Electronics plants that solder through-hole joints with desktop robots need a soldering head to hang on the robot's turning shaft. The plants run and repair the robots themselves. Their setters change the iron's angle between jobs, and operators change worn tips. The robot turns the head to reach between components, so the soldering point must stay put when the head turns or its angle changes. Boards bow, so the tip must yield. Solder wire must reach the tip from an adjustable direction and keep its aim.

The head mates with a plain upright 10 mm shaft, a five-pole M12 A-coded female cordset with an angled plug and 5 mm cable (IEC 61076-2-101), and a 3 mm wire tube.

The maker has a machine shop and regular suppliers of castings, mouldings, extrusions, sheet work, springs, plating and catalogue parts.

| Need | Target or limit |
|---|---|
| Volume | 400 a year |
| Size in working setting, without cordset and wire tube | 155 wide, 180 high, 60 mm deep |
| Mass | 550 g |
| Iron's lean from upright | 10 to 40 degrees, steps of 7 or less |
| Soldering point off shaft axis after a change of lean | 0.5 mm |
| Tip yields | at least 4 mm |
| Tip's press on the joint | 6 N at most |
| Sideways knock on tip | 25 N, no damage |
| Hand on the wire guide's support, or on the cable | 50 N, no damage |
| Tip temperature | 450 °C |
| Supply | 48 V DC, 150 W |
| Room temperature | up to 40 °C |
| Tip to earth | below 2 ohms |
| Solder wire | 0.5 mm |
| Tip change, from cold | 3 minutes, no tools |

The designer's answer:

**Keeping the point still**

The robot turns the head about its shaft, so the soldering point belongs on that axis. The lean must then change about the same point. A hinge up at the shaft clamp would be simpler, but with 140 mm from hinge to tip, one step of 5.5 degrees would move the point by 140 × sin 5.5° = 13 mm, and every program would need correcting.

I therefore carry the iron on an arc whose centre is the soldering point. The arc plate has a mean radius of 140 mm, and is 24 mm wide and 6 mm thick. A continuous slot would give any angle, but needs a scale to repeat one. Eight pairs of M4 holes, 5.5 degrees apart, give 5.5 to 44 degrees and repeat without a reading.

The screws only clamp. Two lips on the shaft clamp take the plate's rims with 0.04 mm of play. Over a clamp 23 mm wide, the point can stray by 0.04 / (11.5/128 + 11.5/152) = 0.24 mm.

**Clamping on the shaft**

A slit clamp with one M4 screw grips the shaft. At 2 kN of screw force and a friction of 0.15 it holds at least 2 × 0.15 × 2 kN × 5 mm = 3 N m. A 50 N hand at the lower end of the wire support's rod, at most 29 mm from the shaft's axis, asks for 1.5 N m. The same pull on the cable's plug can ask for 50 N × 100 mm = 5 N m at 44 degrees of lean. The head may then turn on the shaft, and must be set again. A knock on the tip asks for almost nothing, because the tip lies on that axis.

**Letting the tip yield**

At 40 degrees of lean, a 6 N press has a side component of 3.9 N, acting 97 mm from the middle of the slide. On a plain slide 29 mm long this gives end forces of about 15 and 11 N, and so about 4 N of friction: most of the press itself. A size 9 miniature ball rail avoids that. Its static moment of 7.35 N m is 3.0 times the 25 N × 97 mm of a knock.

The stroke is 5.8 mm, as 5 mm along the iron would give only 5 × cos 44° = 3.6 mm of height at the largest lean. The spring has 0.35 mm wire, a mean diameter of 4.75 mm and seven active coils, which gives 70,000 × 0.35⁴ / (8 × 4.75³ × 7) = 0.175 N/mm. Fitted 4.1 mm short of its free length, it starts at 0.7 N and ends at 1.7 N. It sits round a shoulder screw, whose head is the lower stop. A shim washer meets the bracket at the upper stop, while the spring is still 5.1 mm long. The shim's close bore seats the thin wire all round.

The bracket behind the rail is nickel-plated free-cutting steel, since it seats the rail and takes the stop's blows. Two dowels and four M3 screws join it to the arc plate. Its tongue is 4.5 mm thick, and 16 mm of its width is left beside the lower screw holes and the dowel. A knock puts at most 25 N × 133 mm / 54 mm³ = 62 MPa there, and a 50 N hand on the lowered wire support 50 N × 132 mm / 54 mm³ = 122 MPa.

**Keeping 450 °C away from the slide**

I buy tip, heater and thermocouple as one plug-in cartridge, 85 mm long. With the heater embedded in the copper, there is no separate heater to fit when a tip wears out. The cartridge touches the barrel only at its collar and a spigot 2 mm long; above that lies an air gap.

Barrel and holder are stainless steel 303, which conducts about a tenth as well as aluminium. The barrel sits in two reamed rings at the ends of a 34 mm holder and hangs there by a rim. A set screw on a flat stops it turning when the nut is tightened. The screws of the ball carriage lie in the window between the rings, and are fitted before the barrel.

The cap nut has a knurl for fingers. It clamps the cartridge's collar through a nose sleeve that closes the gap round the tip.

**Wiring that survives a tip change**

The heater draws 150 / 48 = 3.1 A, within the M12 inlet's 4 A a pole. The cordset brings power, so its end is female and the head carries the pins.

Loose leads between inlet and cartridge socket would be pulled whenever the iron is opened. A stainless carrier makes inlet insert and socket one rigid unit, wired on the bench through two windows. It drops into the barrel, and a brass collar clamps it. The collar's outside thread takes the cordset's nut. Keys in insert and carrier fix the way the angled plug points. The cable then loops down the right side and up through a cleat on the bracket's back.

**Aiming the solder wire**

A wire guide fixed to the bracket would lose its aim by up to 5.8 mm as the tip yields. It hangs instead from a flange plate on the moving holder. That plate turns 33 degrees round the barrel. A 4 mm rod, an 18 mm link and a swivelling sleeve give the other settings, each locked by a screw. A bendable arm would set faster, but can creep under the push of the wire.

The rod is hardened stainless steel 420. At its lowest setting a 50 N hand on the link's end acts up to 73 mm below its clamp: 50 N × 73 mm / 6.14 mm³ = 594 MPa, too much for soft stainless. A PTFE liner leads the wire to a bought needle with a 0.8 mm bore.

**Making 400 a year**

This volume doesn't repay casting or moulding tools. Clamps, plates, bracket, holder, cleat and link are milled from plate and bar, with open pockets and corner radii that a cutter can leave. Round pieces are turned, with reliefs behind the outside threads. The cover is laser-cut and bent from one sheet. Aluminium 6061 serves the clamps and the plates, and is anodised. The spring is coiled from stainless wire. Rail, screws, needle, cartridge, socket and insert are bought.

**Assembly and service**

Dowels, rail and holder go on the bracket first. The iron is built aside and lowered into the holder. Spring, flange plate and guide screw follow, then cartridge, sleeve, nut and cover. The bracket is screwed to the arc plate, and the clamp to its hole pair. The wire arm comes last.

For a new tip, the thumb screw is slackened and the needle slid back, and only nut and sleeve come off. For a new lean, two screws come out and go into another pair.

**Check against the brief**

- Size: met; 138 mm wide at most, 161.5 mm high and 48 mm deep in the working setting.
- Mass: 480 g by estimate, under 550 g; to be weighed.
- Lean: met, 5.5 to 44 degrees in steps of 5.5.
- Soldering point: 0.24 mm from play, and 0.27 mm at 44 degrees, where the plate's inner rim ends short of the lip's end. Machining errors add to it; to be tested.
- Yield: met at every lean; at 44 degrees the 5.8 mm along the iron give 5.8 × cos 44° = 4.2 mm of height.
- Press: to be tested with the cordset on. The moving parts weigh about 2.2 N, so contact starts near 3 N. At full stroke the press is 1.7/cos 5.5° + 2.2 = 3.9 N at the least lean, and 1.7/cos 44° + 2.2 = 4.6 N at 44 degrees. A spring of 0.45 mm wire, 14 mm long when free, would end at 4.5 N and press with 8.5 N there. The plug's weight and the cable's drag add to the press, and 1.4 N is left for them. Both the press and the tip's return against that drag are to be tested.
- Knock: met for strength. At 44 degrees the arc plate twists by 3.5 N m × 84 mm / (26 GPa × 1,460 mm⁴), which moves the tip about 1.1 mm until the load goes.
- Hand on the wire support: missed as drawn. With the rod lowest and the hand on the link's end, the ball guide keeps a factor of 1.2, but the rod clamp's 9 × 3 mm tab bears 50 N × 76 mm / 21.6 mm³ = 176 MPa in shear, above the 160 MPa or so at which 6061 yields. The tab must be made thicker before release, and the arm is then to be tested. A push on the link's end can also turn the rod in its clamp, and the needle must then be aimed again. Square to the link's face, it also bends the 2.9 mm neck of the post that carries the link, with up to 50 N × 18 mm / 2.4 mm³ = 375 MPa, which stainless steel 303 may not bear. The post is therefore of stainless steel 420, tempered to yield at 600 MPa or more but softer than the rod, whose knurl bites into it.
- Hand on the cable: the inlet collar bears 50 N × 30 mm / 73 mm³ = 21 MPa, so it holds. At large leans the head may turn on the shaft, unharmed. The cleat's grip is to be tested.
- Tip at 450 °C in a 40 °C room: to be tested. I estimate about 80 °C at the ball guide, which is its limit, so there is no margin. A heat break between holder and carriage, which isn't in the model yet, must provide one before release.
- Supply: 48 V and 3.1 A lie within the inlet's 60 V and 4 A a pole. Whether inlet and cordset still carry that current at the temperature of the barrel's end must be worked out from their derating curves.
- Earth: to be tested on each head.
- Solder wire: met; 0.5 mm in a 0.8 mm bore. Thicker wire needs another needle. The 3 mm wire tube fits the sleeve cap's 3.1 mm bore, where an M2 screw holds it.
- Tip change: met as to tools. Nut and cartridge need none, but the aimed needle ends 5.6 mm from the iron's axis, in the way of a nut 18 mm across, and must slide back. A cap screw on the needle's sleeve would ask for a key, so a knurled thumb screw locks it. Fingers that turn it with 0.1 N m press it on with about 100 N mm / (0.2 × 2.5 mm) = 200 N; its grip is to be tested. The time is to be tested. The nut gets anti-seize, and must be cold before it is touched.
- Volume: met with ordinary batches.

design.py (build123d, millimetres) builds the pieces and their assembly, and ends with product, the parts list, where each made piece names the folder of its shop programs. Its other words: bodies: what moves as one, the first standing still; joins: how the copies of a body hold; joints: a tree, each at 0 in the pose drawn; after: joints that move first; holds_by: the pair that keeps a setting, or hand, or load; stops: copies that meet at the end of a range; springs: their two ends; cables: drawn only; order: each copy with the way it comes from, and how far; show: about six seconds of the product at work; stands: false if it is held, hung or bolted down; mounted: what a wall, door or bench holds; comes_out: pulls right out; part_of: the larger machine; yearly: how many are made in a year; spec: the ratings, loads, sizes and flows of such a product; turn: leaves its place by turning; tools: tool points with their payload. Part 1 of 2:

FILE: design.py
"""Soldering head of a desktop soldering robot: shaft clamp, stepped arc plate, sprung iron and jointed wire guide."""

from math import cos, pi, radians, sin, tan

from build123d import *


# The iron's point is the centre of the arc and lies on the axis of the robot's shaft.
# Sizes that end in _Z run from that point up the iron (for the clamp: up the shaft), those in _Y backward from the iron's axis.
BREAK = 0.3  # broken edges and small lead-ins
LEAD = 0.5  # lead-ins of the larger bores and threads
PLAY = 0.03  # off the shaft of a close sliding fit
POINT = tan(radians(31))  # depth of a drill's point for each mm of radius
PITCH = {2: 0.4, 2.5: 0.45, 3: 0.5, 4: 0.7}
CLEAR = {2: 2.2, 2.5: 2.9, 3: 3.4, 4: 4.5}
COUNTERBORE = {2: 4.2, 3: 6, 4: 7.5}
COUNTERSINK = 8.96  # ISO 10642 M4
CAP_HEAD = {2: (3.8, 1.5), 2.5: (4.5, 2), 3: (5.5, 2.5), 4: (7, 3)}  # ISO 4762: head and key
BUTTON_HEAD = {2.5: (4.7, 1.4, 1.5), 3: (5.7, 1.65, 2)}  # ISO 7380: head, its height, and key
THUMB_HEAD = (9, 3.5)  # the knurled head of the sleeve's lock screw, and its height

# Arc plate
ARC_R, ARC_W, ARC_T, ARC_Y, ARC_CORNER = 140, 24, 6, 17, 2
ROWS = (ARC_R - 8, ARC_R + 8)
STEP, PAIRS = 5.5, 8  # pairs of M4 holes, counted from the iron
LEAN = 4 * STEP  # the clamp stands on the fourth pair
ARC_END = PAIRS * STEP + 5
DOWEL_D, DOWEL_L, DOWEL_FIT = 3, 8, 2.98  # pressed into the bracket
FIX_Z, FIX_PITCH, FIX_SINK = 140.5, 15, 3.2  # four M3 screws into the bracket

# Shaft clamp
SHAFT_D = 10  # H7, for the robot's rotary shaft
CLAMP_W, CLAMP_H, CLAMP_Z, CLAMP_NOSE = 23, 9.5, 152, 13
FOOT_T, FOOT_Z, FOOT_SINK, FOOT_HOLE = 6, 126.5, 3.5, 4.3
TRACK_W, TRACK_DEPTH, LIP_TOP = ARC_W + 0.04, 2.5, 154.5  # two lips behind the foot take the plate's rims, and keep the point on the shaft's axis
CLAMP_SLIT, CLAMP_SLIT_END = 1.2, 7.5
PINCH_Y, PINCH_SINK = -8.3, 4.5

# Ball guide of size 9 (MGN9C pattern; static 7.35 N m in pitch and yaw, 11.8 in roll), its rail tapped from behind
RAIL_W, RAIL_H, RAIL_L, RAIL_Z, RAIL_PITCH = 9, 6.5, 38, 82.5, 20
RAIL_HOLES = [RAIL_Z + (RAIL_L + k * RAIL_PITCH) / 2 for k in (-1, 1)]
GUIDE_H = 10
CARRIAGE_W, CARRIAGE_H, CARRIAGE_L, CARRIAGE_BODY, CARRIAGE_Z = 20, 8, 28.9, 18.9, 97
CARRIAGE_HOLES, CARRIAGE_THREAD = (15, 10), 3
STROKE = 5.8  # of the cushion: gives over 4 of height at the largest lean

# Flange plate
FLANGE_Z, FLANGE_T, FLANGE_W, FLANGE_CORNER = 72.5, 3.5, 44, 2
FLANGE_FRONT, FLANGE_SIDE, FLANGE_BACK = 11.5, 18.5, 27
FLANGE_CUT = (10, -14)  # the left rear corner is cut off from this y to this x
ORBIT = 10  # the plate is set round the iron by so much
LOCK_R, LOCK_ANGLE, LOCK_THREAD = 11.8, 38, 5.3  # its two screws in the holder
LOCK_SLOT = (-15, 60)  # the ends of their curved slots
ORBIT_RANGE = (-3, 30)

# Iron holder and cover
SLIDE_W = 25
HOLDER_Z = FLANGE_Z + FLANGE_T
HOLDER_FRONT, HOLDER_BACK, HOLDER_CORNER = 8.3, 10.5, 1.5
HOLDER_H, WINDOW_Z = 34, (88.8, 105.2)  # two rings, reamed in line, hold the barrel; the carriage's screws lie in the window between them
RIB_Y, WEB_Y, CHANNEL_W, CHANNEL_R = 4.8, 7.3, 21.2, 2.5  # the window's floor
CARRIAGE_Y, CARRIAGE_SEAT_W = 9.8, CARRIAGE_W + 0.05  # this seat squares the iron with the rail
SET_Z, KEY_HOLE = 84, 3  # the iron's set screw, and the hole for its key in the cover
COVER_T, COVER_R, COVER_Z, COVER_H, COVER_BACK = 0.91, 2, 76.3, 36, 10
COVER_PLAY = 0.3  # the cover bears only on the ribs
COVER_FRONT, RING_W = HOLDER_FRONT + COVER_PLAY, SLIDE_W - 2 * COVER_PLAY
COVER_SCREW_Y, COVER_SCREWS = 7.3, (86.3, 107.3)
COVER_THREAD = 5
VENT_D, VENT_Y, VENT_Z = 2.5, 3.8, 94.2

# Slide bracket and cushion
WASHER_D, WASHER_BORE, WASHER_T = 8, 4.1, 0.8  # shim washers with the diameters of DIN 988: the close bore gives the spring's wire a seat all round
BRACKET_Z = HOLDER_Z + WASHER_T + STROKE
TONGUE_Y, TONGUE_T, TONGUE_Z, TONGUE_TOP = ARC_Y + ARC_T, 4.5, 124, 151.3
BRACKET_FRONT, BRACKET_SIDE, BRACKET_BACK, BRACKET_TOP = 11, 23.5, TONGUE_Y + TONGUE_T, 125.6
BACK_BEVEL, ROOT_R = 30, 1.5  # the back is flush with the tongue and bevelled to the sides
RELIEF_Y, RELIEF_Z, RELIEF_R, NECK_W = 22, 115, 2.5, 18  # a notch in each side, with the full depth left between them
RAIL_Y = CARRIAGE_Y + GUIDE_H
POCKET_W, POCKET_Y, POCKET_R, POCKET_TOP = CARRIAGE_W + 1, CARRIAGE_Y + CARRIAGE_H + 0.5, 2.5, 122  # open at the lower end
SEAT_W, SEAT_R = RAIL_W + 0.05, 1.7  # the rail's seat
STOP_R, STOP_ANGLE = 23.5, 69  # where the guide screw stands
STOP_X, STOP_Y = STOP_R * cos(radians(STOP_ANGLE)), STOP_R * sin(radians(STOP_ANGLE))
STOP_D, STOP_L, STOP_THREAD, STOP_TAP, STOP_SLOT = 4, 16, 4, 4.8, 4.4
STOP_Z = FLANGE_Z - WASHER_T
SPRING_BORE, SPRING_Z = 5.5, HOLDER_Z + WASHER_T
SPRING = {"wire": 0.35, "outer": 5.1, "active_coils": 7, "free_length": 15, "fitted_length": STOP_Z + STOP_L - SPRING_Z}
CLEAT_W, CLEAT_H, CLEAT_T, CLEAT_Z, CLEAT_CORNER = 21, 13, 6, 104, 1
CLEAT_PITCH, CLEAT_SINK, CLEAT_THREAD, CLEAT_GROOVE = 13, 3.2, 6.2, (5.2, 4.4)  # nips a 5 mm cable

# Iron: nose sleeve, nut and barrel
NUT_Z, NUT_D, NUT_H, NUT_WALL, NUT_HOLE = 16.5, 17, 12.3, 1.5, 8.8
KNURL_D, KNURL_H = 18, 5.3  # the knurled band
KNURL_PITCH, KNURL_GROOVE = 1, 0.3  # straight knurl, DIN 82 RAA 1, on the nut and the rear collar
NOSE_Z, NOSE_D, NOSE_CONE, NOSE_BORE = 12.5, (7.6, 8.6), 2, 7.1
NOSE_FLANGE_D, NOSE_FLANGE_T = 12, 1.2
TIP_COLLAR_D, TIP_COLLAR_T, TIP_COLLAR_Z = 12.5, 2, NUT_Z + NUT_WALL + NOSE_FLANGE_T  # the nut clamps this steel collar of the cartridge
BARREL_Z, BARREL_D = TIP_COLLAR_Z + TIP_COLLAR_T, 14
RIM_Z, RIM_D, RIM_T = HOLDER_Z + HOLDER_H, 15.6, 1  # the barrel runs through the holder, and its rim rests on the upper ring
BARREL_TOP = RIM_Z + RIM_T
BARREL_L = BARREL_TOP - BARREL_Z
NUT_PITCH, NUT_THREAD, NUT_TAP = 1, 5.5, 9.2  # M14 x 1
NUT_MOUTH_D, NUT_MOUTH_L = 14.4, 1.5  # passes over the plain barrel, which leaves the nut 1.4 to take up
BARREL_BORE, BARREL_BORE_Z, BARREL_THROAT = 11, 65, 6.2  # the air gap ends in a funnel that leads the cartridge to its socket
BARREL_FLAT, BARREL_FLAT_L = 6.4, 5  # for the set screw, which takes the nut's torque

# Iron: the plug-in cartridge, an iron-plated copper tip with heater and thermocouple embedded in it, on a thin steel tube
TIP_R, TIP_TAPER, TIP_NECK = 0.9, 13, 7
TIP_L, CARTRIDGE_L = 42, 85
TIP_SEAT_D, TIP_SEAT_L = 10.9, 2  # only this short spigot meets the barrel's bore
HEATER_D, HEATER_Z, HEATER_L, SENSOR_D, SENSOR_L = 5, 18, 23, 1.5, 6
TUBE_WALL, STEM_D, STEM_Z, STEM_LEAD = 0.25, 5.5, 47, 1
CONTACTS, BAND_GAP = (73.5, 78, 82), 1  # earth on the tube, then two insulated bands
SOCKET_BORE, SOCKET_D, SOCKET_Z, SOCKET_MOUTH = 8, 7.9, 71, 5.8  # its sprung contacts let the stem float
SOCKET_FLOOR = SOCKET_Z - 0.5  # the socket hangs clear of the floor of its bore
TAIL_D, TAIL_L, SOCKET_FLAT, SOCKET_FLAT_L = 6.4, 5, 2.7, 2.4  # the socket's tail stands in the carrier
CUPS, CUP_R, CUP_D, CUP_L = 5, 2.2, 1.4, 1.5  # solder cups in one ring, each open to a window of the carrier

# Rear collar: the shell of a five-pole M12 inlet with pins (IEC 61076-2-101, A-coded, male); the nut of the controller's cordset screws onto its nose
TAKE_UP = 0.7  # under its shoulder; ledge, carrier, flange and spigot stray by 0.4 in all
COLLAR_Z, COLLAR_D, COLLAR_BAND = BARREL_TOP + TAKE_UP, 15, 2  # the knurled band
PLUG_D, PLUG_PITCH, PLUG_L = 12, 1, 8  # the nose, M12 x 1 outside, stands so high that its end face seats on the cordset's O-ring before the nut meets the band
COLLAR_H, COLLAR_RELIEF = COLLAR_BAND + PLUG_L, 1.5 * PLUG_PITCH  # a relief on each side of the band
PLUG_BORE, PLUG_DEPTH = 8.3, 9  # takes the cordset's socket, down to the insert's face
SPIGOT_L, SPIGOT_TAP = 5, 9  # it clamps the insert's flange and the carrier on a ledge in the barrel; the tap runs 4.7 pitches past it
INSERT_D, INSERT_FLANGE_T = PLUG_BORE - 0.1, 2
PIN_D, PIN_L, PIN_R = 1, 6.5, 2.5  # the pins end below the nose's mouth
CODING_ANGLE = -135  # of the insert's coding key, from +x
CODING_W, CODING_R, CODING_L = 1.4, 3.3, 8  # the key lies along the nose's bore, and clocks the cordset before the pins meet it
INSERT_Z = COLLAR_Z - SPIGOT_L - INSERT_FLANGE_T
SKIRT_D, SKIRT_BORE, SKIRT_L = 8.04, 7, 3  # the insert's skirt is pressed into the carrier

# Socket carrier: it makes one rigid unit of the cartridge's socket and the insert, which is wired on the bench
CARRIER_Z, CARRIER_D, CARRIER_BORE = 88, 10.8, 8  # it passes through the core of the barrel's thread
CARRIER_L = INSERT_Z - CARRIER_Z
TAIL_BORE, TAIL_SEAT_L = 6.5, 4  # the tail stands 1 above its seat, which keeps the cups off the steel
SOCKET_SCREW_Z, SOCKET_SCREW_L = CARRIER_Z + TAIL_SEAT_L / 2, 2.5  # sunk in the carrier, and shut in by the barrel
ACCESS_W, ACCESS_R = 7.6, 2.5  # a window in each side, for tweezers and soldering iron
KEYWAY_W, KEYWAY_DEPTH, KEY_PLAY = 2.4, 2.9, 0.2  # it clocks the insert, and so the angled plug
DOG_W, DOG_L, DOG_BORE = 3, 2.3, 8.2  # the dog clocks the carrier in the barrel
DOG_SLOT_W, DOG_SLOT_R, DOG_SLOT_Z = DOG_W + KEY_PLAY, 1.3, (CARRIER_Z - 4, CARRIER_Z + 1.5)  # through the barrel's wall, at the ledge

# Wire arm
ROD_X, ROD_D, ROD_TOP = 28, 4, 103
BLOCK_Z, BLOCK_H, BLOCK_W, BLOCK_NOSE, BLOCK_HEEL = 74, 7, 9, 9.5, 5.7
BLOCK_SLIT, BLOCK_PINCH = 0.8, 5
TAB_T, TAB_X, TAB_END = 3, 19, 16  # the tab on the flange plate; from the iron's axis
POST_Z, POST_D, POST_FACE, POST_BACK = 36.8, 6.5, 3.5, 5.5
ROD_PIN_D, ROD_PIN_L = 3.5, 5.8  # knurled
JOURNAL_D, GROOVE_D, GROOVE_W = 4, 2.9, 1.8  # the lock screw's dog point stands over a pitch deep in the groove, and keeps the link on when it is slackened
LOCK_SCREW_L, DOG_POINT_D, DOG_POINT_L = 4, 1.5, 0.7  # short dog point of an M2.5 screw, ISO 4753
LINK_L, LINK_H, LINK_WAIST, LINK_T, LINK_CORNER, LINK_ANGLE = 18, 8, 7, 4.5, 1.5, 29
LINK_END, LINK_BLEND, LINK_SINK = 4, 3, 1.7
PILOT_D, PILOT_L, PILOT_DEPTH = 4, 1.7, 1.85
SWIVEL_D, SWIVEL_BACK = 7.5, 5.5
AIM = 58  # between needle and iron
# Along the guide sleeve, from its swivel
SLEEVE_D, SLEEVE_LOW, SLEEVE_HIGH, SLEEVE_BORE = 5.6, -16.5, 7.3, 2.6
LUER_D, LUER_L, LUER_TAPER = 3.925, 7.5, 0.06  # male Luer cone, ISO 80369-7
CAP_THREAD_D, CAP_PITCH, CAP_THREAD, CAP_RELIEF, CAP_TAP, CAP_DEPTH = 5, 0.5, 3.3, 1.1, 4.1, 4.9  # M5 x 0.5; the tap runs 1.6 pitches past the sleeve
CAP_D, CAP_H, CAP_NECK_D, CAP_NECK_H, CAP_SCREW = 7, 10.4, 6.4, 4, 7.6  # knurled above the neck
FEED_TUBE_D, FEED_TUBE_DEPTH, WIRE_HOLE = 3.1, 4.3, 1.3  # for the 3 mm feed tube
FUNNEL_D = 2.6  # a countersink leads the wire from that tube into the hole
HUB_TOP, HUB_D, HUB_L, FERRULE_D, FERRULE_L, NEEDLE_D, NEEDLE_BORE, NEEDLE_L = -17.5, 6.2, 8.3, 3, 5.2, 1.1, 0.8, 14
LINER_D, LINER_BORE, LINER_Z = 2.5, 1.5, HUB_TOP - LUER_L + 0.5  # ends short of the hub, so that the cone seats
FLARE_D, FLARE_H = 4.2, CAP_DEPTH - CAP_THREAD - 0.1  # the liner hangs by its flare, shut in under the cap

LOW = (Align.CENTER, Align.CENTER, Align.MIN)
HIGH = (Align.CENTER, Align.CENTER, Align.MAX)
X, Y, Z = Vector(1, 0, 0), Vector(0, 1, 0), Vector(0, 0, 1)


def polar(r, angle):
    return r * cos(radians(angle)), r * sin(radians(angle))


def leaned(x, y):
    """A place across and along the iron, on the arc plate."""
    return tuple(Vector(x, y).rotate(Axis.Z, -LEAN))[:2]


TILT_HOLES = [polar(r, 90 - LEAN + STEP * k) for r in ROWS for k in range(1, PAIRS + 1)]
FIX_HOLES = [(x * FIX_PITCH / 2, FIX_Z + z * FIX_PITCH / 2) for z in (-1, 1) for x in (-1, 1)]
LOCK_HOLES = [polar(LOCK_R, LOCK_ANGLE), polar(LOCK_R, 180 - LOCK_ANGLE)]
SLIDE_HOLES = [(x * CARRIAGE_HOLES[0] / 2, CARRIAGE_Z + z * CARRIAGE_HOLES[1] / 2) for z in (-1, 1) for x in (-1, 1)]


def on(point, outward):
    """The place of a hole or screw on a face that looks outward."""
    return Location(Plane(origin=point, z_dir=outward))


def section(*points):
    """The half section of a round piece, from diameters and heights."""
    with BuildSketch(Plane.XZ) as half:
        Polygon(*[(d / 2, z) for d, z in points], align=None)
    return half.sketch


def round_tool(*points):
    with BuildPart() as tool:
        revolve(section(*points), Axis.Z)
    return tool.part


def bore(d, depth, lead=BREAK):
    """A flat-ended hole down from z = 0, with a lead-in."""
    return round_tool((0, 0), (d + 2 * lead, 0), (d, -lead), (d, -depth), (0, -depth))


def drilled_depth(d, thread):
    return round(thread + 1.7 * PITCH[d], 1)


def knurl(d, low, high):
    """The grooves of a straight knurl on that diameter, between two heights."""
    with BuildPart() as grooves:
        with BuildSketch(Plane.XY.offset(low)):
            with PolarLocations(d / 2, round(pi * d / KNURL_PITCH)):
                Rectangle(KNURL_GROOVE, KNURL_GROOVE, rotation=45)
        extrude(amount=high - low)
    return grooves.part


def blind_thread(d, thread):
    """A tapped hole down from z = 0, which ends in the tap drill's point."""
    core, depth = d - PITCH[d], drilled_depth(d, thread)
    return round_tool((0, 0), (d, 0), (d, -thread), (core, -thread), (core, -depth), (0, -depth - POINT * core / 2))


# Made pieces


def make_shaft_clamp():
    foot_y = ARC_Y - FOOT_T
    with BuildPart() as clamp:
        with BuildSketch(Plane.YZ):
            Polygon((-CLAMP_NOSE, 0), (foot_y, 0), (foot_y, FOOT_Z - CLAMP_Z), (ARC_Y, FOOT_Z - CLAMP_Z), (ARC_Y, CLAMP_H), (-CLAMP_NOSE, CLAMP_H), align=None)
        extrude(amount=CLAMP_W / 2, both=True)
        chamfer(clamp.edges().group_by(Axis.Y)[0], BREAK)
        with BuildSketch(Plane.XZ.offset(-ARC_Y)):
            with Locations((0, -CLAMP_Z)):
                Circle(ARC_R + ARC_W)
                Circle(ARC_R + TRACK_W / 2, mode=Mode.SUBTRACT)
                Circle(ARC_R - TRACK_W / 2)
            with Locations((0, FOOT_Z - CLAMP_Z)):
                Rectangle(CLAMP_W, LIP_TOP - FOOT_Z, align=(Align.CENTER, Align.MIN), mode=Mode.INTERSECT)
        extrude(amount=-TRACK_DEPTH)
        with Locations((0, 0, CLAMP_H)):
            add(bore(SHAFT_D, CLAMP_H, LEAD), mode=Mode.SUBTRACT)
        with Locations((0, -CLAMP_NOSE, 0)):
            Box(CLAMP_SLIT, CLAMP_NOSE + CLAMP_SLIT_END, CLAMP_H, align=(Align.CENTER, Align.MIN, Align.MIN), mode=Mode.SUBTRACT)
        with Locations(on((-CLAMP_W / 2, PINCH_Y, CLAMP_H / 2), -X)):
            CounterBoreHole(CLEAR[4] / 2, COUNTERBORE[4] / 2, PINCH_SINK, CLAMP_W / 2)
            Hole(4 / 2)
        with Locations([on((0, foot_y, r - CLAMP_Z), -Y) for r in ROWS]):
            Cylinder(COUNTERBORE[4] / 2, FOOT_SINK, align=HIGH, mode=Mode.SUBTRACT)
            Cylinder(FOOT_HOLE / 2, FOOT_T, align=HIGH, mode=Mode.SUBTRACT)
    return clamp.part


def arc_outline():
    with BuildSketch() as outline:
        Circle(ARC_R + ARC_W / 2)
        Circle(ARC_R - ARC_W / 2, mode=Mode.SUBTRACT)
        Polygon((0, 0), leaned(SLIDE_W / 2, 0), leaned(SLIDE_W / 2, 2 * ARC_R), polar(2 * ARC_R, 90 - LEAN + ARC_END), align=None, mode=Mode.INTERSECT)
        fillet([v for v in outline.vertices()], ARC_CORNER)
    return outline.sketch


def make_arc_plate():
    with BuildPart() as plate:
        extrude(arc_outline(), ARC_T)
        chamfer(plate.edges().group_by(Axis.Z)[-1] + plate.edges().group_by(Axis.Z)[0], BREAK)
        with Locations([(*p, ARC_T) for p in TILT_HOLES]):
            Hole(4 / 2)
        with Locations([(*leaned(*p), ARC_T) for p in FIX_HOLES]):
            CounterBoreHole(CLEAR[3] / 2, COUNTERBORE[3] / 2, FIX_SINK)
        with Locations([(*leaned(0, r), ARC_T) for r in ROWS]):
            add(bore(DOWEL_D, ARC_T), mode=Mode.SUBTRACT)
    return plate.part


def bracket_side():
    """The bracket's outline from the side: y, and z from its lower end."""
    corners = [(BRACKET_FRONT, BRACKET_Z), (BRACKET_BACK, BRACKET_Z), (BRACKET_BACK, TONGUE_TOP), (TONGUE_Y, TONGUE_TOP), (TONGUE_Y, BRACKET_TOP), (BRACKET_FRONT, BRACKET_TOP)]
    return [(y, z - BRACKET_Z) for y, z in corners]


def bracket_outline():
    """The bracket from the front: the tongue's corners are rounded like those of the arc plate."""
    with BuildSketch(Plane.XZ) as outline:
        Rectangle(SLIDE_W, TONGUE_TOP - BRACKET_Z, align=(Align.CENTER, Align.MIN))
        fillet(outline.vertices().group_by(Axis.Y)[-1], ARC_CORNER)
    return outline.sketch


def make_slide_bracket():
    front, half = Plane.XZ.offset(-BRACKET_FRONT), SLIDE_W / 2
    bevel = (BRACKET_BACK - BRACKET_SIDE) * tan(radians(BACK_BEVEL))
    with BuildPart() as bracket:
        with BuildSketch(Plane.YZ) as side:
            Polygon(*bracket_side(), align=None)
            fillet(side.vertices().group_by(Axis.X)[1].sort_by(Axis.Y)[0], ROOT_R)
        extrude(amount=half, both=True)
        extrude(bracket_outline(), -BRACKET_BACK, mode=Mode.INTERSECT)
        with BuildSketch(Plane.XZ.offset(-BRACKET_BACK)):
            with Locations([(x * (NECK_W + SLIDE_W) / 2, (RELIEF_Z + TONGUE_Z) / 2 - BRACKET_Z) for x in (-1, 1)]):
                RectangleRounded(SLIDE_W, TONGUE_Z - RELIEF_Z, RELIEF_R)
        extrude(amount=BRACKET_BACK - RELIEF_Y, mode=Mode.SUBTRACT)
        with BuildSketch():
            Polygon((half, BRACKET_SIDE), (half, BRACKET_BACK), (half - bevel, BRACKET_BACK), align=None)
            mirror(about=Plane.YZ)
        extrude(amount=RELIEF_Z + RELIEF_R - BRACKET_Z, mode=Mode.SUBTRACT)
        with BuildSketch(front):
            RectangleRounded(POCKET_W, 2 * (POCKET_TOP - BRACKET_Z), POCKET_R)
        extrude(amount=BRACKET_FRONT - POCKET_Y, mode=Mode.SUBTRACT)
        with BuildSketch(front):
            RectangleRounded(SEAT_W, 2 * (POCKET_TOP - BRACKET_Z), SEAT_R)
        extrude(amount=BRACKET_FRONT - RAIL_Y, mode=Mode.SUBTRACT)
        with Locations([on((0, BRACKET_BACK, z - BRACKET_Z), Y) for z in RAIL_HOLES]):
            CounterSinkHole(CLEAR[4] / 2, COUNTERSINK / 2, counter_sink_angle=90)
        with Locations([on((x * CLEAT_PITCH / 2, BRACKET_BACK, CLEAT_Z - BRACKET_Z), Y) for x in (-1, 1)]):
            add(blind_thread(3, CLEAT_THREAD), mode=Mode.SUBTRACT)
        with Locations([on((x, TONGUE_Y, z - BRACKET_Z), -Y) for x, z in FIX_HOLES]):
            Hole(3 / 2)
        with Locations([on((0, TONGUE_Y, r - BRACKET_Z), -Y) for r in ROWS]):
            add(bore(DOWEL_FIT, TONGUE_T), mode=Mode.SUBTRACT)
        with Locations(on((STOP_X, STOP_Y, 0), -Z)):
            add(bore(SPRING_BORE, STOP_Z + STOP_L - BRACKET_Z), mode=Mode.SUBTRACT)
        with Locations(on((STOP_X, STOP_Y, STOP_Z + STOP_L - BRACKET_Z), -Z)):
            add(blind_thread(3, STOP_TAP), mode=Mode.SUBTRACT)
    return bracket.part


def cleat_outline():
    with BuildSketch() as outline:
        RectangleRounded(CLEAT_W, CLEAT_H, CLEAT_CORNER)
    return outline.sketch


def make_cable_cleat():
    with BuildPart() as cleat:
        extrude(cleat_outline(), CLEAT_T)
        Box(CLEAT_GROOVE[0], CLEAT_H, CLEAT_GROOVE[1], align=LOW, mode=Mode.SUBTRACT)
        with Locations([(x * CLEAT_PITCH / 2, 0, CLEAT_T) for x in (-1, 1)]):
            CounterBoreHole(CLEAR[3] / 2, COUNTERBORE[3] / 2, CLEAT_SINK)
    return cleat.part


def make_iron_holder():
    window, sill = WINDOW_Z[1] - WINDOW_Z[0], WINDOW_Z[0] - HOLDER_Z
    with BuildPart() as holder:
        with BuildSketch() as ring:
            with Locations((0, RIB_Y)):
                Rectangle(RING_W, HOLDER_FRONT + RIB_Y, align=(Align.CENTER, Align.MAX))
            chamfer(ring.vertices().group_by(Axis.Y)[0], HOLDER_CORNER)
        extrude(amount=HOLDER_H)
        with Locations((0, RIB_Y, sill)):
            Box(SLIDE_W, HOLDER_FRONT + RIB_Y, window, align=(Align.CENTER, Align.MAX, Align.MIN), mode=Mode.SUBTRACT)
        with Locations((0, RIB_Y, 0)):
            Box(SLIDE_W, HOLDER_BACK - RIB_Y, HOLDER_H, align=(Align.CENTER, Align.MIN, Align.MIN))
        with BuildSketch(Plane.XZ.offset(-RIB_Y)):
            with Locations((0, sill)):
                RectangleRounded(CHANNEL_W, window, CHANNEL_R, align=(Align.CENTER, Align.MIN))
        extrude(amount=RIB_Y - WEB_Y, mode=Mode.SUBTRACT)
        with Locations((0, CARRIAGE_Y, 0)):
            Box(CARRIAGE_SEAT_W, HOLDER_BACK - CARRIAGE_Y, HOLDER_H, align=(Align.CENTER, Align.MIN, Align.MIN), mode=Mode.SUBTRACT)
        with Locations((0, 0, HOLDER_H)):
            add(bore(BARREL_D, HOLDER_H), mode=Mode.SUBTRACT)
        with Locations([on((*p, 0), -Z) for p in LOCK_HOLES]):
            add(blind_thread(3, LOCK_THREAD), mode=Mode.SUBTRACT)
        with Locations([on((x, WEB_Y, z - HOLDER_Z), -Y) for x, z in SLIDE_HOLES]):
            Cylinder(CLEAR[3] / 2, CARRIAGE_Y - WEB_Y, align=HIGH, mode=Mode.SUBTRACT)
        with Locations([on((x * SLIDE_W / 2, COVER_SCREW_Y, z - HOLDER_Z), x * X) for x in (-1, 1) for z in COVER_SCREWS]):
            add(blind_thread(2.5, COVER_THREAD), mode=Mode.SUBTRACT)
        with Locations(on((-SLIDE_W / 2, 0, SET_Z - HOLDER_Z), -X)):
            Cylinder(4 / 2, SLIDE_W / 2, align=HIGH, mode=Mode.SUBTRACT)
    return holder.part


def make_cover():
    with BuildPart() as cover:
        with BuildSketch() as outline:
            with Locations((0, COVER_BACK)):
                Rectangle(SLIDE_W + 2 * COVER_T, COVER_BACK + COVER_FRONT + COVER_T, align=(Align.CENTER, Align.MAX))
                Rectangle(SLIDE_W, COVER_BACK + COVER_FRONT, align=(Align.CENTER, Align.MAX), mode=Mode.SUBTRACT)
            fillet(outline.vertices().group_by(Axis.Y)[1], COVER_R)
            fillet(outline.vertices().group_by(Axis.Y)[0], COVER_R + COVER_T)
        extrude(amount=COVER_H)
        with Locations([on((0, COVER_SCREW_Y, z - COVER_Z), X) for z in COVER_SCREWS]):
            Cylinder(CLEAR[2.5] / 2, 2 * SLIDE_W, mode=Mode.SUBTRACT)
        with Locations(on((0, VENT_Y, VENT_Z - COVER_Z), X)):
            Cylinder(VENT_D / 2, 2 * SLIDE_W, mode=Mode.SUBTRACT)
        with Locations(on((0, 0, SET_Z - COVER_Z), -X)):
            Cylinder(KEY_HOLE / 2, SLIDE_W, align=LOW, mode=Mode.SUBTRACT)
    return cover.part


def flange_outline():
    half = FLANGE_W / 2
    with BuildSketch() as outline:
        with BuildLine():
            Polyline((-half, FLANGE_SIDE), (-half, -FLANGE_FRONT), (half, -FLANGE_FRONT), (half, FLANGE_SIDE))
            ThreePointArc((half, FLANGE_SIDE), (0, FLANGE_BACK), (-half, FLANGE_SIDE))
        make_face()
        Polygon((-half, FLANGE_CUT[0]), (FLANGE_CUT[1], FLANGE_BACK), (-half, FLANGE_BACK), align=None, mode=Mode.SUBTRACT)
        fillet(outline.vertices(), FLANGE_CORNER)
    return outline.sketch


# The flange plate's curved slots: radius, first and last angle, width
SLOTS = [(LOCK_R, *LOCK_SLOT, CLEAR[3]), (LOCK_R, 180 - LOCK_SLOT[1], 180 - LOCK_SLOT[0], CLEAR[3]),
         (STOP_R, STOP_ANGLE + ORBIT - ORBIT_RANGE[1], STOP_ANGLE + ORBIT - ORBIT_RANGE[0], STOP_SLOT)]
PIVOT_D = BARREL_D + 0.1


def make_flange_plate():
    with BuildPart() as flange:
        extrude(flange_outline(), FLANGE_T)
        chamfer(flange.edges().group_by(Axis.Z)[-1] + flange.edges().group_by(Axis.Z)[0], BREAK)
        with Locations((0, 0, FLANGE_T)):
            add(bore(PIVOT_D, FLANGE_T), mode=Mode.SUBTRACT)
        with BuildSketch():
            for r, first, last, width in SLOTS:
                SlotArc(Edge.make_circle(r, start_angle=first, end_angle=last), width)
        extrude(amount=FLANGE_T, mode=Mode.SUBTRACT)
        with Locations((-TAB_X, 0, FLANGE_T)):
            Hole(3 / 2)
    return flange.part


def rod_clamp_side():
    """The rod clamp's outline from the front: x from the rod, z from its underside."""
    lip, tab, end = ROD_X - FLANGE_W / 2, HOLDER_Z - BLOCK_Z, ROD_X - TAB_END
    return [(-BLOCK_NOSE, 0), (lip, 0), (lip, tab), (end, tab), (end, tab + TAB_T), (BLOCK_HEEL, tab + TAB_T), (BLOCK_HEEL, BLOCK_H), (-BLOCK_NOSE, BLOCK_H)]


def make_rod_clamp():
    with BuildPart() as clamp:
        with BuildSketch(Plane.XZ):
            Polygon(*rod_clamp_side(), align=None)
        extrude(amount=BLOCK_W / 2, both=True)
        with Locations(on((0, 0, 0), -Z)):
            add(bore(ROD_D, BLOCK_H), mode=Mode.SUBTRACT)
        Box(BLOCK_NOSE, BLOCK_SLIT, BLOCK_H, align=(Align.MAX, Align.CENTER, Align.MIN), mode=Mode.SUBTRACT)
        with Locations(on((-BLOCK_PINCH, BLOCK_W / 2, BLOCK_H / 2), Y)):
            Cylinder(CLEAR[3] / 2, BLOCK_W / 2, align=HIGH, mode=Mode.SUBTRACT)
            Hole(3 / 2)
        with Locations((ROD_X - TAB_X, 0, BLOCK_H)):
            Hole(CLEAR[3] / 2)
    return clamp.part


def link_outline():
    with BuildSketch() as outline:
        with Locations((-LINK_L / 2, 0)):
            RectangleRounded(LINK_L + 2 * LINK_END, LINK_H, LINK_CORNER)
            with GridLocations(0, LINK_WAIST + 2 * LINK_BLEND, 1, 2):
                SlotCenterToCenter(LINK_L - 2 * LINK_END - LINK_BLEND, 2 * LINK_BLEND, mode=Mode.SUBTRACT)
    return outline.sketch


def make_link():
    with BuildPart() as link:
        extrude(link_outline(), LINK_T)
        with Locations(on((0, 0, 0), -Z)):
            add(bore(JOURNAL_D, LINK_T), mode=Mode.SUBTRACT)
        with Locations((-LINK_L, 0, LINK_T)):
            CounterBoreHole(CLEAR[2] / 2, COUNTERBORE[2] / 2, LINK_SINK)
        with Locations(on((-LINK_L, 0, 0), -Z)):
            add(bore(PILOT_D, PILOT_DEPTH), mode=Mode.SUBTRACT)
        with Locations(on((0, LINK_H / 2, LINK_T / 2), Y)):
            Cylinder(2.5 / 2, LINK_H / 2, align=HIGH, mode=Mode.SUBTRACT)
    return link.part


def make_nose_sleeve():
    flange, top = NUT_Z + NUT_WALL - NOSE_Z, TIP_COLLAR_Z - NOSE_Z
    with BuildPart() as sleeve:
        revolve(section((0, 0), (NOSE_D[0], 0), (NOSE_D[1], NOSE_CONE), (NOSE_D[1], flange), (NOSE_FLANGE_D, flange), (NOSE_FLANGE_D, top), (0, top)), Axis.Z)
        with Locations((0, 0, top)):
            add(bore(NOSE_BORE, top), mode=Mode.SUBTRACT)
    return sleeve.part


def make_cap_nut():
    band = NUT_H - KNURL_H
    with BuildPart() as nut:
        revolve(section((NUT_HOLE, 0), (NUT_D - 2 * BREAK, 0), (NUT_D, BREAK), (NUT_D, band), (KNURL_D, band + LEAD), (KNURL_D, NUT_H - BREAK), (KNURL_D - 2 * BREAK, NUT_H), (NUT_HOLE, NUT_H)), Axis.Z)
        with Locations((0, 0, NUT_H)):
            Cylinder((BARREL_D - NUT_PITCH) / 2, NUT_H - NUT_WALL, align=HIGH, mode=Mode.SUBTRACT)
            Cylinder(BARREL_D / 2, NUT_TAP, align=HIGH, mode=Mode.SUBTRACT)
            add(bore(NUT_MOUTH_D, NUT_MOUTH_L), mode=Mode.SUBTRACT)
        add(knurl(KNURL_D, band, NUT_H), mode=Mode.SUBTRACT)
    return nut.part


def relief(d, pitch):
    """Diameter of the relief behind a male thread."""
    return round(d - 1.4 * pitch, 1)


def make_barrel():
    root, d = relief(BARREL_D, NUT_PITCH), BARREL_D - PLAY
    neck, end, rim = NUT_THREAD + 2 * NUT_PITCH, BARREL_BORE_Z - BARREL_Z, RIM_Z - BARREL_Z
    with BuildPart() as barrel:
        revolve(section((0, 0), (root, 0), (BARREL_D, (BARREL_D - root) / 2), (BARREL_D, NUT_THREAD), (root, NUT_THREAD), (root, neck), (d, neck), (d, rim), (RIM_D, rim), (RIM_D, BARREL_L), (0, BARREL_L)), Axis.Z)
        with Locations(on((0, 0, 0), -Z)):
            add(bore(BARREL_BORE, end), mode=Mode.SUBTRACT)
        add(round_tool((0, end), (BARREL_BORE, end), (0, end + POINT * BARREL_BORE / 2)), mode=Mode.SUBTRACT)
        with Locations((0, 0, BARREL_L)):
            Hole(BARREL_THROAT / 2)
            Cylinder((PLUG_D - PLUG_PITCH) / 2, BARREL_TOP - CARRIER_Z, align=HIGH, mode=Mode.SUBTRACT)
            Cylinder(PLUG_D / 2, SPIGOT_TAP, align=HIGH, mode=Mode.SUBTRACT)
        with Locations((0, 0, CARRIER_Z - BARREL_Z)):
            add(bore(SOCKET_BORE, CARRIER_Z - SOCKET_FLOOR, LEAD), mode=Mode.SUBTRACT)
        with BuildSketch(Plane.YZ):
            with Locations((0, DOG_SLOT_Z[0] - BARREL_Z)):
                RectangleRounded(DOG_SLOT_W, DOG_SLOT_Z[1] - DOG_SLOT_Z[0], DOG_SLOT_R, align=(Align.CENTER, Align.MIN))
        extrude(amount=BARREL_D, mode=Mode.SUBTRACT)
        with Locations((-BARREL_FLAT, 0, SET_Z - BARREL_Z)):
            Box(BARREL_D, BARREL_D, BARREL_FLAT_L, align=(Align.MAX, Align.CENTER, Align.CENTER), mode=Mode.SUBTRACT)
    return barrel.part


def carrier_outside():
    """Diameters and heights of the carrier, from the end of its dog up."""
    nose = CARRIER_D - 2 * BREAK
    return [(nose - 2 * BREAK, -DOG_L), (nose, BREAK - DOG_L), (nose, 0), (CARRIER_D, BREAK), (CARRIER_D, CARRIER_L)]


def make_socket_carrier():
    with BuildPart() as carrier:
        revolve(section((DOG_BORE, 0), (DOG_BORE, -DOG_L), *carrier_outside(), (0, CARRIER_L), (0, 0)), Axis.Z)
        with Locations(on((0, 0, 0), -Z)):
            add(bore(TAIL_BORE, TAIL_SEAT_L), mode=Mode.SUBTRACT)
        with Locations((0, 0, CARRIER_L)):
            add(bore(CARRIER_BORE, CARRIER_L - TAIL_SEAT_L), mode=Mode.SUBTRACT)
            Box(KEYWAY_W, CARRIER_D, KEYWAY_DEPTH, align=(Align.CENTER, Align.MIN, Align.MAX), mode=Mode.SUBTRACT)
        with BuildSketch(Plane.YZ):
            with Locations((0, TAIL_SEAT_L)):
                RectangleRounded(ACCESS_W, CARRIER_L - SKIRT_L - TAIL_SEAT_L, ACCESS_R, align=(Align.CENTER, Align.MIN))
        extrude(amount=CARRIER_D, both=True, mode=Mode.SUBTRACT)
        with BuildSketch(Plane.YZ):  # the lower rim is cut away but for the dog
            Polygon((DOG_W / 2, 0), (DOG_W / 2, BREAK - DOG_L), (DOG_W / 2 - BREAK, -DOG_L), (CARRIER_D, -DOG_L), (CARRIER_D, 0), align=None)
            mirror(about=Plane.YZ)
        extrude(amount=CARRIER_D, mode=Mode.SUBTRACT)
        Box(CARRIER_D, CARRIER_D, DOG_L, align=(Align.MAX, Align.CENTER, Align.MAX), mode=Mode.SUBTRACT)
        with Locations(on((0, 0, SOCKET_SCREW_Z - CARRIER_Z), -X)):
            Cylinder(2 / 2, CARRIER_D, align=LOW, mode=Mode.SUBTRACT)
    return carrier.part


def collar_spigot():
    """Diameters and heights of the collar's spigot, from its end up to the band."""
    root = relief(PLUG_D, PLUG_PITCH)
    return [(root, -SPIGOT_L), (PLUG_D, (PLUG_D - root) / 2 - SPIGOT_L), (PLUG_D, 0)]


def collar_nose():
    """Diameters and heights of the collar's nose and band, from its mouth down."""
    root = relief(PLUG_D, PLUG_PITCH)
    return [(root, COLLAR_H), (PLUG_D, COLLAR_H - (PLUG_D - root) / 2), (PLUG_D, COLLAR_BAND), (COLLAR_D - 2 * BREAK, COLLAR_BAND), (COLLAR_D, COLLAR_BAND - BREAK), (COLLAR_D, 0)]


def make_rear_collar():
    root = relief(PLUG_D, PLUG_PITCH)
    with BuildPart() as collar:
        revolve(section((0, -SPIGOT_L), *collar_spigot(), *reversed(collar_nose()), (0, COLLAR_H)), Axis.Z)
        with Locations((0, 0, -COLLAR_RELIEF), (0, 0, COLLAR_BAND)):
            add(round_tool((root, 0), (COLLAR_D, 0), (COLLAR_D, COLLAR_RELIEF), (root, COLLAR_RELIEF)), mode=Mode.SUBTRACT)
        with Locations((0, 0, COLLAR_H), on((0, 0, -SPIGOT_L), -Z)):
            add(bore(PLUG_BORE, COLLAR_H), mode=Mode.SUBTRACT)
        add(knurl(COLLAR_D, 0, COLLAR_BAND), mode=Mode.SUBTRACT)
    return collar.part


ROD_Z = POST_Z + POST_D / 2 - ROD_PIN_L
ROD_L, ROD_PIN_FIT = ROD_TOP - ROD_Z, ROD_PIN_D + 0.05


def make_wire_rod():
    d = ROD_D - PLAY
    with BuildPart() as rod:
        revolve(section((0, 0), (ROD_PIN_FIT - 2 * BREAK, 0), (ROD_PIN_FIT, BREAK), (ROD_PIN_FIT, ROD_PIN_L), (d, ROD_PIN_L), (d, ROD_L - BREAK), (d - 2 * BREAK, ROD_L), (0, ROD_L)), Axis.Z)
    return rod.part


def make_rod_post():
    d, end, middle = JOURNAL_D - PLAY, POST_FACE + LINK_T, POST_FACE + LINK_T / 2
    with BuildPart() as post:
        revolve(section((0, -POST_BACK), (POST_D - 2 * LEAD, -POST_BACK), (POST_D, LEAD - POST_BACK), (POST_D, POST_FACE), (d, POST_FACE), (d, middle - GROOVE_W / 2), (GROOVE_D, middle - GROOVE_W / 2),
                        (GROOVE_D, middle + GROOVE_W / 2), (d, middle + GROOVE_W / 2), (d, end - BREAK), (d - 2 * BREAK, end), (0, end)), Axis.Z)
        with Locations(on((0, POST_D / 2, 0), Y)):
            Hole(ROD_PIN_D / 2)
    return post.part


def make_swivel_holder():
    d, end = PILOT_D - PLAY, POST_FACE + PILOT_L
    with BuildPart() as holder:
        revolve(section((0, -SWIVEL_BACK), (SWIVEL_D - 2 * LEAD, -SWIVEL_BACK), (SWIVEL_D, LEAD - SWIVEL_BACK), (SWIVEL_D, POST_FACE), (d, POST_FACE), (d, end - BREAK), (d - 2 * BREAK, end), (0, end)), Axis.Z)
        with Locations(on((0, SWIVEL_D / 2, 0), Y)):
            Hole(SLEEVE_D / 2)
        Cylinder(2 / 2, end, align=LOW, mode=Mode.SUBTRACT)
        Cylinder(2.5 / 2, SWIVEL_BACK, align=HIGH, mode=Mode.SUBTRACT)
    return holder.part


LUER_END = SLEEVE_LOW - LUER_L


def make_guide_sleeve():
    d, root, top = SLEEVE_D - PLAY, relief(CAP_THREAD_D, CAP_PITCH), SLEEVE_HIGH + CAP_THREAD
    with BuildPart() as sleeve:
        revolve(section((SLEEVE_BORE, LUER_END), (LUER_D, LUER_END), (LUER_D + LUER_TAPER * LUER_L, SLEEVE_LOW), (d - 2 * BREAK, SLEEVE_LOW), (d, SLEEVE_LOW + BREAK), (d, SLEEVE_HIGH), (root, SLEEVE_HIGH),
                        (root, SLEEVE_HIGH + CAP_RELIEF), (CAP_THREAD_D, SLEEVE_HIGH + CAP_RELIEF), (CAP_THREAD_D, top - (CAP_THREAD_D - root) / 2), (root, top), (SLEEVE_BORE, top)), Axis.Z)
    return sleeve.part


def make_sleeve_cap():
    floor = CAP_H - FEED_TUBE_DEPTH
    with BuildPart() as cap:
        revolve(section((WIRE_HOLE, 0), (CAP_NECK_D, 0), (CAP_NECK_D, CAP_NECK_H), (CAP_D, CAP_NECK_H + LEAD), (CAP_D, CAP_H - BREAK), (CAP_D - 2 * BREAK, CAP_H), (WIRE_HOLE, CAP_H)), Axis.Z)
        Cylinder((CAP_THREAD_D - CAP_PITCH) / 2, CAP_DEPTH, align=LOW, mode=Mode.SUBTRACT)
        Cylinder(CAP_THREAD_D / 2, CAP_TAP, align=LOW, mode=Mode.SUBTRACT)
        with Locations((0, 0, CAP_H)):
            add(bore(FEED_TUBE_D, FEED_TUBE_DEPTH), mode=Mode.SUBTRACT)
        add(round_tool((0, floor), (FUNNEL_D, floor), (0, floor - FUNNEL_D / 2)), mode=Mode.SUBTRACT)
        with Locations(on((0, 0, CAP_SCREW), -X)):
            Cylinder(2 / 2, CAP_D, align=LOW, mode=Mode.SUBTRACT)
    return cap.part


def make_cushion_spring():
    with BuildPart() as spring:
        with BuildSketch():
            Circle(SPRING["outer"] / 2)
            Circle(SPRING["outer"] / 2 - SPRING["wire"], mode=Mode.SUBTRACT)
        extrude(amount=SPRING["fitted_length"])
    return spring.part


# Bought pieces


def key_socket(key, depth):
    with BuildPart() as socket:
        with BuildSketch():
            RegularPolygon(key / 2, 6, major_radius=False)
        extrude(amount=-depth)
    return socket.part


def shank(d, length):
    end = 0.12 * d
    return (0, -length), (d - 2 * end, -length), (d, end - length)


def dog_shank(d, length):
    root = DOG_POINT_L - length
    return (0, -length), (DOG_POINT_D, -length), (DOG_POINT_D, root), (d - PITCH[d], root), (d, root + PITCH[d] / 2)


def make_cap_screw(d, length, end=shank):
    head, key = CAP_HEAD[d]
    with BuildPart() as screw:
        revolve(section(*end(d, length), (d, 0), (head, 0), (head, 0.9 * d), (head - 0.2 * d, d), (0, d)), Axis.Z)
        with Locations((0, 0, d)):
            add(key_socket(key, 0.55 * d), mode=Mode.SUBTRACT)
    return screw.part


def make_button_screw(d, length):
    head, high, key = BUTTON_HEAD[d]
    with BuildPart() as screw:
        with BuildSketch(Plane.XZ):
            with BuildLine():
                Polyline((0.4 * d, high), (0, high), *[(across / 2, z) for across, z in shank(d, length)], (d / 2, 0), (head / 2, 0), (head / 2, 0.25))
                RadiusArc((head / 2, 0.25), (0.4 * d, high), -0.55 * head)
            make_face()
        revolve(axis=Axis.Z)
        with Locations((0, 0, high)):
            add(key_socket(key, 0.4 * d), mode=Mode.SUBTRACT)
    return screw.part


def make_countersunk_screw():
    with BuildPart() as screw:
        revolve(section(*shank(4, 12), (4, (4 - COUNTERSINK) / 2), (COUNTERSINK, 0), (0, 0)), Axis.Z)
        add(key_socket(2.5, 1.8), mode=Mode.SUBTRACT)
    return screw.part


def make_set_screw(d, length):
    with BuildPart() as screw:
        revolve(section(*shank(d, length), (d, 0), (0, 0)), Axis.Z)
        add(key_socket(d / 2, 0.4 * length), mode=Mode.SUBTRACT)
    return screw.part


def make_thumb_screw(d, length):
    head, high = THUMB_HEAD
    with BuildPart() as screw:
        revolve(section(*shank(d, length), (d, 0), (head - 2 * BREAK, 0), (head, BREAK), (head, high - BREAK), (head - 2 * BREAK, high), (0, high)), Axis.Z)
        add(knurl(head, 0, high), mode=Mode.SUBTRACT)
    return screw.part


def make_guide_screw():
    with BuildPart() as screw:
        revolve(section(*shank(3, STOP_L + STOP_THREAD), (3, -STOP_L), (STOP_D - PLAY, -STOP_L), (STOP_D - PLAY, 0), (6, 0), (6, 2.7), (5.4, 3), (0, 3)), Axis.Z)
        with Locations((0, 0, 3)):
            add(key_socket(2, 1.8), mode=Mode.SUBTRACT)
    return screw.part


def make_washer():
    with BuildPart() as washer:
        Cylinder(WASHER_D / 2, WASHER_T, align=LOW)
        Hole(WASHER_BORE / 2)
    return washer.part


def make_dowel():
    with BuildPart() as dowel:
        Cylinder(DOWEL_D / 2, DOWEL_L, align=LOW)
        chamfer(dowel.edges().filter_by(GeomType.CIRCLE), BREAK)
    return dowel.part


def rail_section(play=0.0):
    """The rail with its two ball grooves; its foot lies at y = 0."""
    with BuildSketch() as outline:
        Rectangle(RAIL_W + 2 * play, RAIL_H + play, align=(Align.CENTER, Align.MAX))
        with Locations([(x * RAIL_W / 2, 2 - RAIL_H) for x in (-1, 1)]):
            Circle(0.9 - play, mode=Mode.SUBTRACT)
    return outline.sketch


def make_rail():
    with BuildPart() as rail:
        extrude(rail_section(), RAIL_L)
        with Locations([on((0, 0, z - RAIL_Z), Y) for z in RAIL_HOLES]):
            Hole(4 / 2)
    return rail.part

def make_carriage():
    with BuildPart() as carriage:
        with Locations((0, CARRIAGE_H / 2 - GUIDE_H, 0)):
            Box(CARRIAGE_W, CARRIAGE_H, CARRIAGE_BODY)
            Box(CARRIAGE_W - 0.4, CARRIAGE_H - 0.4, CARRIAGE_L)  # ball returns and wipers
        extrude(rail_section(PLAY), CARRIAGE_L, both=True, mode=Mode.SUBTRACT)
        with Locations([on((x, -GUIDE_H, z - CARRIAGE_Z), -Y) for x, z in SLIDE_HOLES]):
            Cylinder(3 / 2, CARRIAGE_THREAD, align=HIGH, mode=Mode.SUBTRACT)
    return carriage.part


def make_tip():
    r, z = TIP_R * cos(radians(TIP_TAPER)), TIP_R * (1 - sin(radians(TIP_TAPER)))
    neck = z + (TIP_NECK / 2 - r) / tan(radians(TIP_TAPER))
    with BuildPart() as tip:
        with BuildSketch(Plane.XZ):
            with BuildLine():
                RadiusArc((0, 0), (r, z), -TIP_R)
                Polyline((r, z), (TIP_NECK / 2, neck), (TIP_NECK / 2, TIP_L), (0, TIP_L), (0, 0))
            make_face()
        revolve(axis=Axis.Z)
        with Locations((0, 0, HEATER_Z)):
            Cylinder(HEATER_D / 2, TIP_L, align=LOW, mode=Mode.SUBTRACT)
            Cylinder(SENSOR_D / 2, SENSOR_L, align=HIGH, mode=Mode.SUBTRACT)
    return tip.part


def make_heater():
    with BuildPart() as heater:
        Cylinder(HEATER_D / 2, HEATER_L, align=LOW)
    return heater.part


def make_thermocouple():
    with BuildPart() as sensor:
        Cylinder(SENSOR_D / 2, SENSOR_L, align=HIGH)
    return sensor.part


def make_support_tube():
    sheath, inside, seat = TIP_NECK + 2 * TUBE_WALL, STEM_D - 2 * TUBE_WALL, BARREL_Z + TIP_SEAT_L
    with BuildPart() as tube:
        revolve(section((TIP_NECK, TIP_COLLAR_Z), (TIP_COLLAR_D, TIP_COLLAR_Z), (TIP_COLLAR_D, BARREL_Z), (TIP_SEAT_D, BARREL_Z), (TIP_SEAT_D, seat - LEAD), (sheath, seat + LEAD), (sheath, TIP_L),
                        (STEM_D, STEM_Z), (STEM_D, CARTRIDGE_L - STEM_LEAD), (STEM_D - 2 * STEM_LEAD, CARTRIDGE_L), (0, CARTRIDGE_L), (0, CONTACTS[0]), (inside, CONTACTS[0]), (inside, STEM_Z),
                        (TIP_NECK, TIP_L)), Axis.Z)
        with Locations([(0, 0, z - 2.5 * BAND_GAP) for z in CONTACTS[1:]]):
            add(round_tool((inside, 0), (sheath, 0), (sheath, BAND_GAP), (inside, BAND_GAP)), mode=Mode.SUBTRACT)
    return tube.part


# Poles 1 to 5 of the M12 inlet, by radius and angle: heater, thermistor, heater, thermistor, and earth in the middle.
# On the mating face of a male connector they count anticlockwise, with the coding key between 1 and 2 (IEC 61076-2-101).
POLES = [(PIN_R, CODING_ANGLE - 45 + 90 * k) for k in range(4)] + [(0, 45)]
CUP_Z = CARRIER_Z + TAIL_L + CUP_L


def make_cartridge_socket():
    body = CARRIER_Z - SOCKET_Z
    top = body + TAIL_L
    with BuildPart() as socket:
        revolve(section((0, 0), (SOCKET_D - 2 * BREAK, 0), (SOCKET_D, BREAK), (SOCKET_D, body), (TAIL_D, body), (TAIL_D, top), (0, top)), Axis.Z)
        with Locations(on((0, 0, 0), -Z)):
            add(bore(SOCKET_MOUTH, CARTRIDGE_L + 1 - SOCKET_Z, LEAD), mode=Mode.SUBTRACT)
        with Locations([(0, 0, z - SOCKET_Z) for z in CONTACTS]):
            add(round_tool((SOCKET_MOUTH, -0.8), (SOCKET_MOUTH, 0.8), (STEM_D, 0.3), (STEM_D, -0.3)))  # sprung contacts
        with Locations((-SOCKET_FLAT, 0, SOCKET_SCREW_Z - SOCKET_Z)):
            Box(SOCKET_D, SOCKET_D, SOCKET_FLAT_L, align=(Align.MAX, Align.CENTER, Align.CENTER), mode=Mode.SUBTRACT)
        with Locations((0, 0, top)):
            with PolarLocations(CUP_R, CUPS):
                Cylinder(CUP_D / 2, CUP_L, align=LOW)
    return socket.part


def make_socket_insert():
    top = COLLAR_Z + COLLAR_H - PLUG_DEPTH - INSERT_Z
    with BuildPart() as insert:
        revolve(section((0, 0), (SKIRT_BORE, 0), (SKIRT_BORE, -SKIRT_L), (SKIRT_D - 2 * BREAK, -SKIRT_L), (SKIRT_D, BREAK - SKIRT_L), (SKIRT_D, 0), (CARRIER_D, 0), (CARRIER_D, INSERT_FLANGE_T),
                        (INSERT_D, INSERT_FLANGE_T), (INSERT_D, top), (0, top)), Axis.Z)
        with Locations((0, CARRIER_BORE / 2 + BREAK, 0)):
            Box(KEYWAY_W - KEY_PLAY, (CARRIER_D - CARRIER_BORE) / 2, KEYWAY_DEPTH - BREAK, align=HIGH)  # locating key
        with BuildSketch(Plane.XY.offset(top)):  # coding key
            Circle(INSERT_D / 2)
            with PolarLocations(CODING_R, 1, CODING_ANGLE):
                Rectangle(INSERT_D, CODING_W, align=(Align.MIN, Align.CENTER), mode=Mode.INTERSECT)
        extrude(amount=CODING_L)
        with Locations([(*polar(*pole), top) for pole in POLES]):
            add(round_tool((0, 0), (PIN_D, 0), (PIN_D, PIN_L - BREAK), (PIN_D - 2 * BREAK, PIN_L), (0, PIN_L)))
    return insert.part


def make_liner():
    throat = SLEEVE_HIGH + CAP_THREAD - (SLEEVE_BORE - LINER_D) / 2 - LINER_Z
    rim, wall = throat + (FLARE_D - LINER_D) / 2, LINER_D - LINER_BORE
    top = SLEEVE_HIGH + CAP_THREAD + FLARE_H - LINER_Z
    with BuildPart() as liner:
        revolve(section((LINER_BORE, 0), (LINER_D, 0), (LINER_D, throat), (FLARE_D, rim), (FLARE_D, top), (FLARE_D - wall, top), (LINER_BORE, throat)), Axis.Z)
    return liner.part


def make_needle():
    seat, ferrule = LUER_END - HUB_TOP, -HUB_L - FERRULE_L
    with BuildPart() as needle:
        revolve(section((0, ferrule - NEEDLE_L), (NEEDLE_D, ferrule - NEEDLE_L), (NEEDLE_D, ferrule), (FERRULE_D - 0.6, ferrule), (FERRULE_D, ferrule + 0.4), (FERRULE_D, ferrule + 2), (FERRULE_D - 0.6, ferrule + 2.4),
                        (FERRULE_D, ferrule + 2.8), (FERRULE_D, -HUB_L), (HUB_D - 1.4, -HUB_L), (HUB_D, 1 - HUB_L), (HUB_D, -2.4), (HUB_D - 0.8, -2), (HUB_D - 0.8, -0.8), (HUB_D + 0.4, -0.8), (HUB_D + 0.4, 0), (0, 0)), Axis.Z)
        with Locations((0, 0, -2)):
            with PolarLocations(HUB_D / 2, 4, 45):
                Box(0.8, HUB_D, HUB_L, align=HIGH, mode=Mode.SUBTRACT)  # finger flats
        add(round_tool((0, 0), (LUER_D - LUER_TAPER * seat, 0), (LUER_D - LUER_TAPER * (seat + LUER_L), -LUER_L), (LINER_BORE + 0.3, -LUER_L), (NEEDLE_BORE, -LUER_L - 2), (NEEDLE_BORE, ferrule - NEEDLE_L), (0, ferrule - NEEDLE_L)), mode=Mode.SUBTRACT)
    return needle.part


# Frames of the product
SHAFT = Location()
IRON = SHAFT * Rot(0, LEAN, 0)
FLANGE = IRON * Rot(0, 0, -ORBIT)
ROD = FLANGE * Pos(-ROD_X, 0, 0)
LINK = ROD * Pos(0, 0, POST_Z) * Rot(0, -LINK_ANGLE, 0)
GUIDE = LINK * Pos(-LINK_L, 0, 0) * Rot(0, LINK_ANGLE - AIM, 0)
FORWARD = Rot(90, 0, 0)  # turns a piece's z toward the viewer


def at(frame, x=0, y=0, z=0):
    return [round(v, 4) for v in (frame * Pos(x, y, z)).position]


def way(frame, direction):
    return [round(v, 6) for v in (frame * Pos(direction)).position - frame.position]


def names(piece, count):
    return [f"{piece}-{k + 1}" for k in range(count)]


if __name__ == "__main__":
    m4x8, m3x8, m3x6 = make_cap_screw(4, 8), make_cap_screw(3, 8), make_cap_screw(3, 6)
    washer, dowel, button, low_head, sunk = make_washer(), make_dowel(), make_button_screw(2.5, 4), make_button_screw(3, 5), make_countersunk_screw()
    assembly = Compound(children=[
        SHAFT * Pos(0, 0, CLAMP_Z) * make_shaft_clamp(),  # Shaft clamp-1
        SHAFT * on((PINCH_SINK - CLAMP_W / 2, PINCH_Y, CLAMP_Z + CLAMP_H / 2), -X) * make_cap_screw(4, 16),  # Shaft pinch screw-1
        *[SHAFT * on((0, ARC_Y - FOOT_T + FOOT_SINK, r), -Y) * m4x8 for r in ROWS],  # Foot screw
        SHAFT * Pos(0, TONGUE_Y, 0) * FORWARD * make_arc_plate(),  # Arc plate-1
        IRON * Pos(0, 0, BRACKET_Z) * make_slide_bracket(),  # Slide bracket-1
        *[IRON * on((0, TONGUE_Y + DOWEL_L / 2, r), -Y) * dowel for r in ROWS],  # Dowel
        *[IRON * on((x, ARC_Y + FIX_SINK, z), -Y) * m3x6 for x, z in FIX_HOLES],  # Bracket screw
        IRON * Pos(0, BRACKET_BACK, CLEAT_Z) * Rot(-90, 0, 0) * make_cable_cleat(),  # Cable cleat-1
        *[IRON * on((x * CLEAT_PITCH / 2, BRACKET_BACK + CLEAT_T - CLEAT_SINK, CLEAT_Z), Y) * m3x8 for x in (-1, 1)],  # Cleat screw
        IRON * Pos(0, RAIL_Y, RAIL_Z) * make_rail(),  # Rail-1
        *[IRON * on((0, BRACKET_BACK, z), Y) * sunk for z in RAIL_HOLES],  # Rail screw
        IRON * Pos(0, RAIL_Y, CARRIAGE_Z) * make_carriage(),  # Carriage-1
        IRON * Pos(0, 0, HOLDER_Z) * make_iron_holder(),  # Iron holder-1
        *[IRON * on((x, WEB_Y, z), -Y) * low_head for x, z in SLIDE_HOLES],  # Carriage screw
        IRON * Pos(0, 0, BARREL_Z) * make_barrel(),  # Barrel-1
        IRON * on((-BARREL_FLAT - 5, 0, SET_Z), -X) * make_set_screw(4, 5),  # Iron set screw-1
        IRON * Pos(0, 0, COLLAR_Z) * make_rear_collar(),  # Rear collar-1
        IRON * Pos(0, 0, CARRIER_Z) * make_socket_carrier(),  # Socket carrier-1
        IRON * Pos(0, 0, INSERT_Z) * make_socket_insert(),  # Socket insert-1
        IRON * Pos(0, 0, SOCKET_Z) * make_cartridge_socket(),  # Cartridge socket-1
        IRON * on((-SOCKET_FLAT - SOCKET_SCREW_L, 0, SOCKET_SCREW_Z), -X) * make_set_screw(2, SOCKET_SCREW_L),  # Socket set screw-1
        IRON * make_tip(),  # Soldering tip-1
        IRON * Pos(0, 0, HEATER_Z) * make_heater(),  # Heater-1
        IRON * Pos(0, 0, HEATER_Z) * make_thermocouple(),  # Thermocouple-1
        IRON * make_support_tube(),  # Support tube-1
        IRON * Pos(0, 0, NOSE_Z) * make_nose_sleeve(),  # Nose sleeve-1
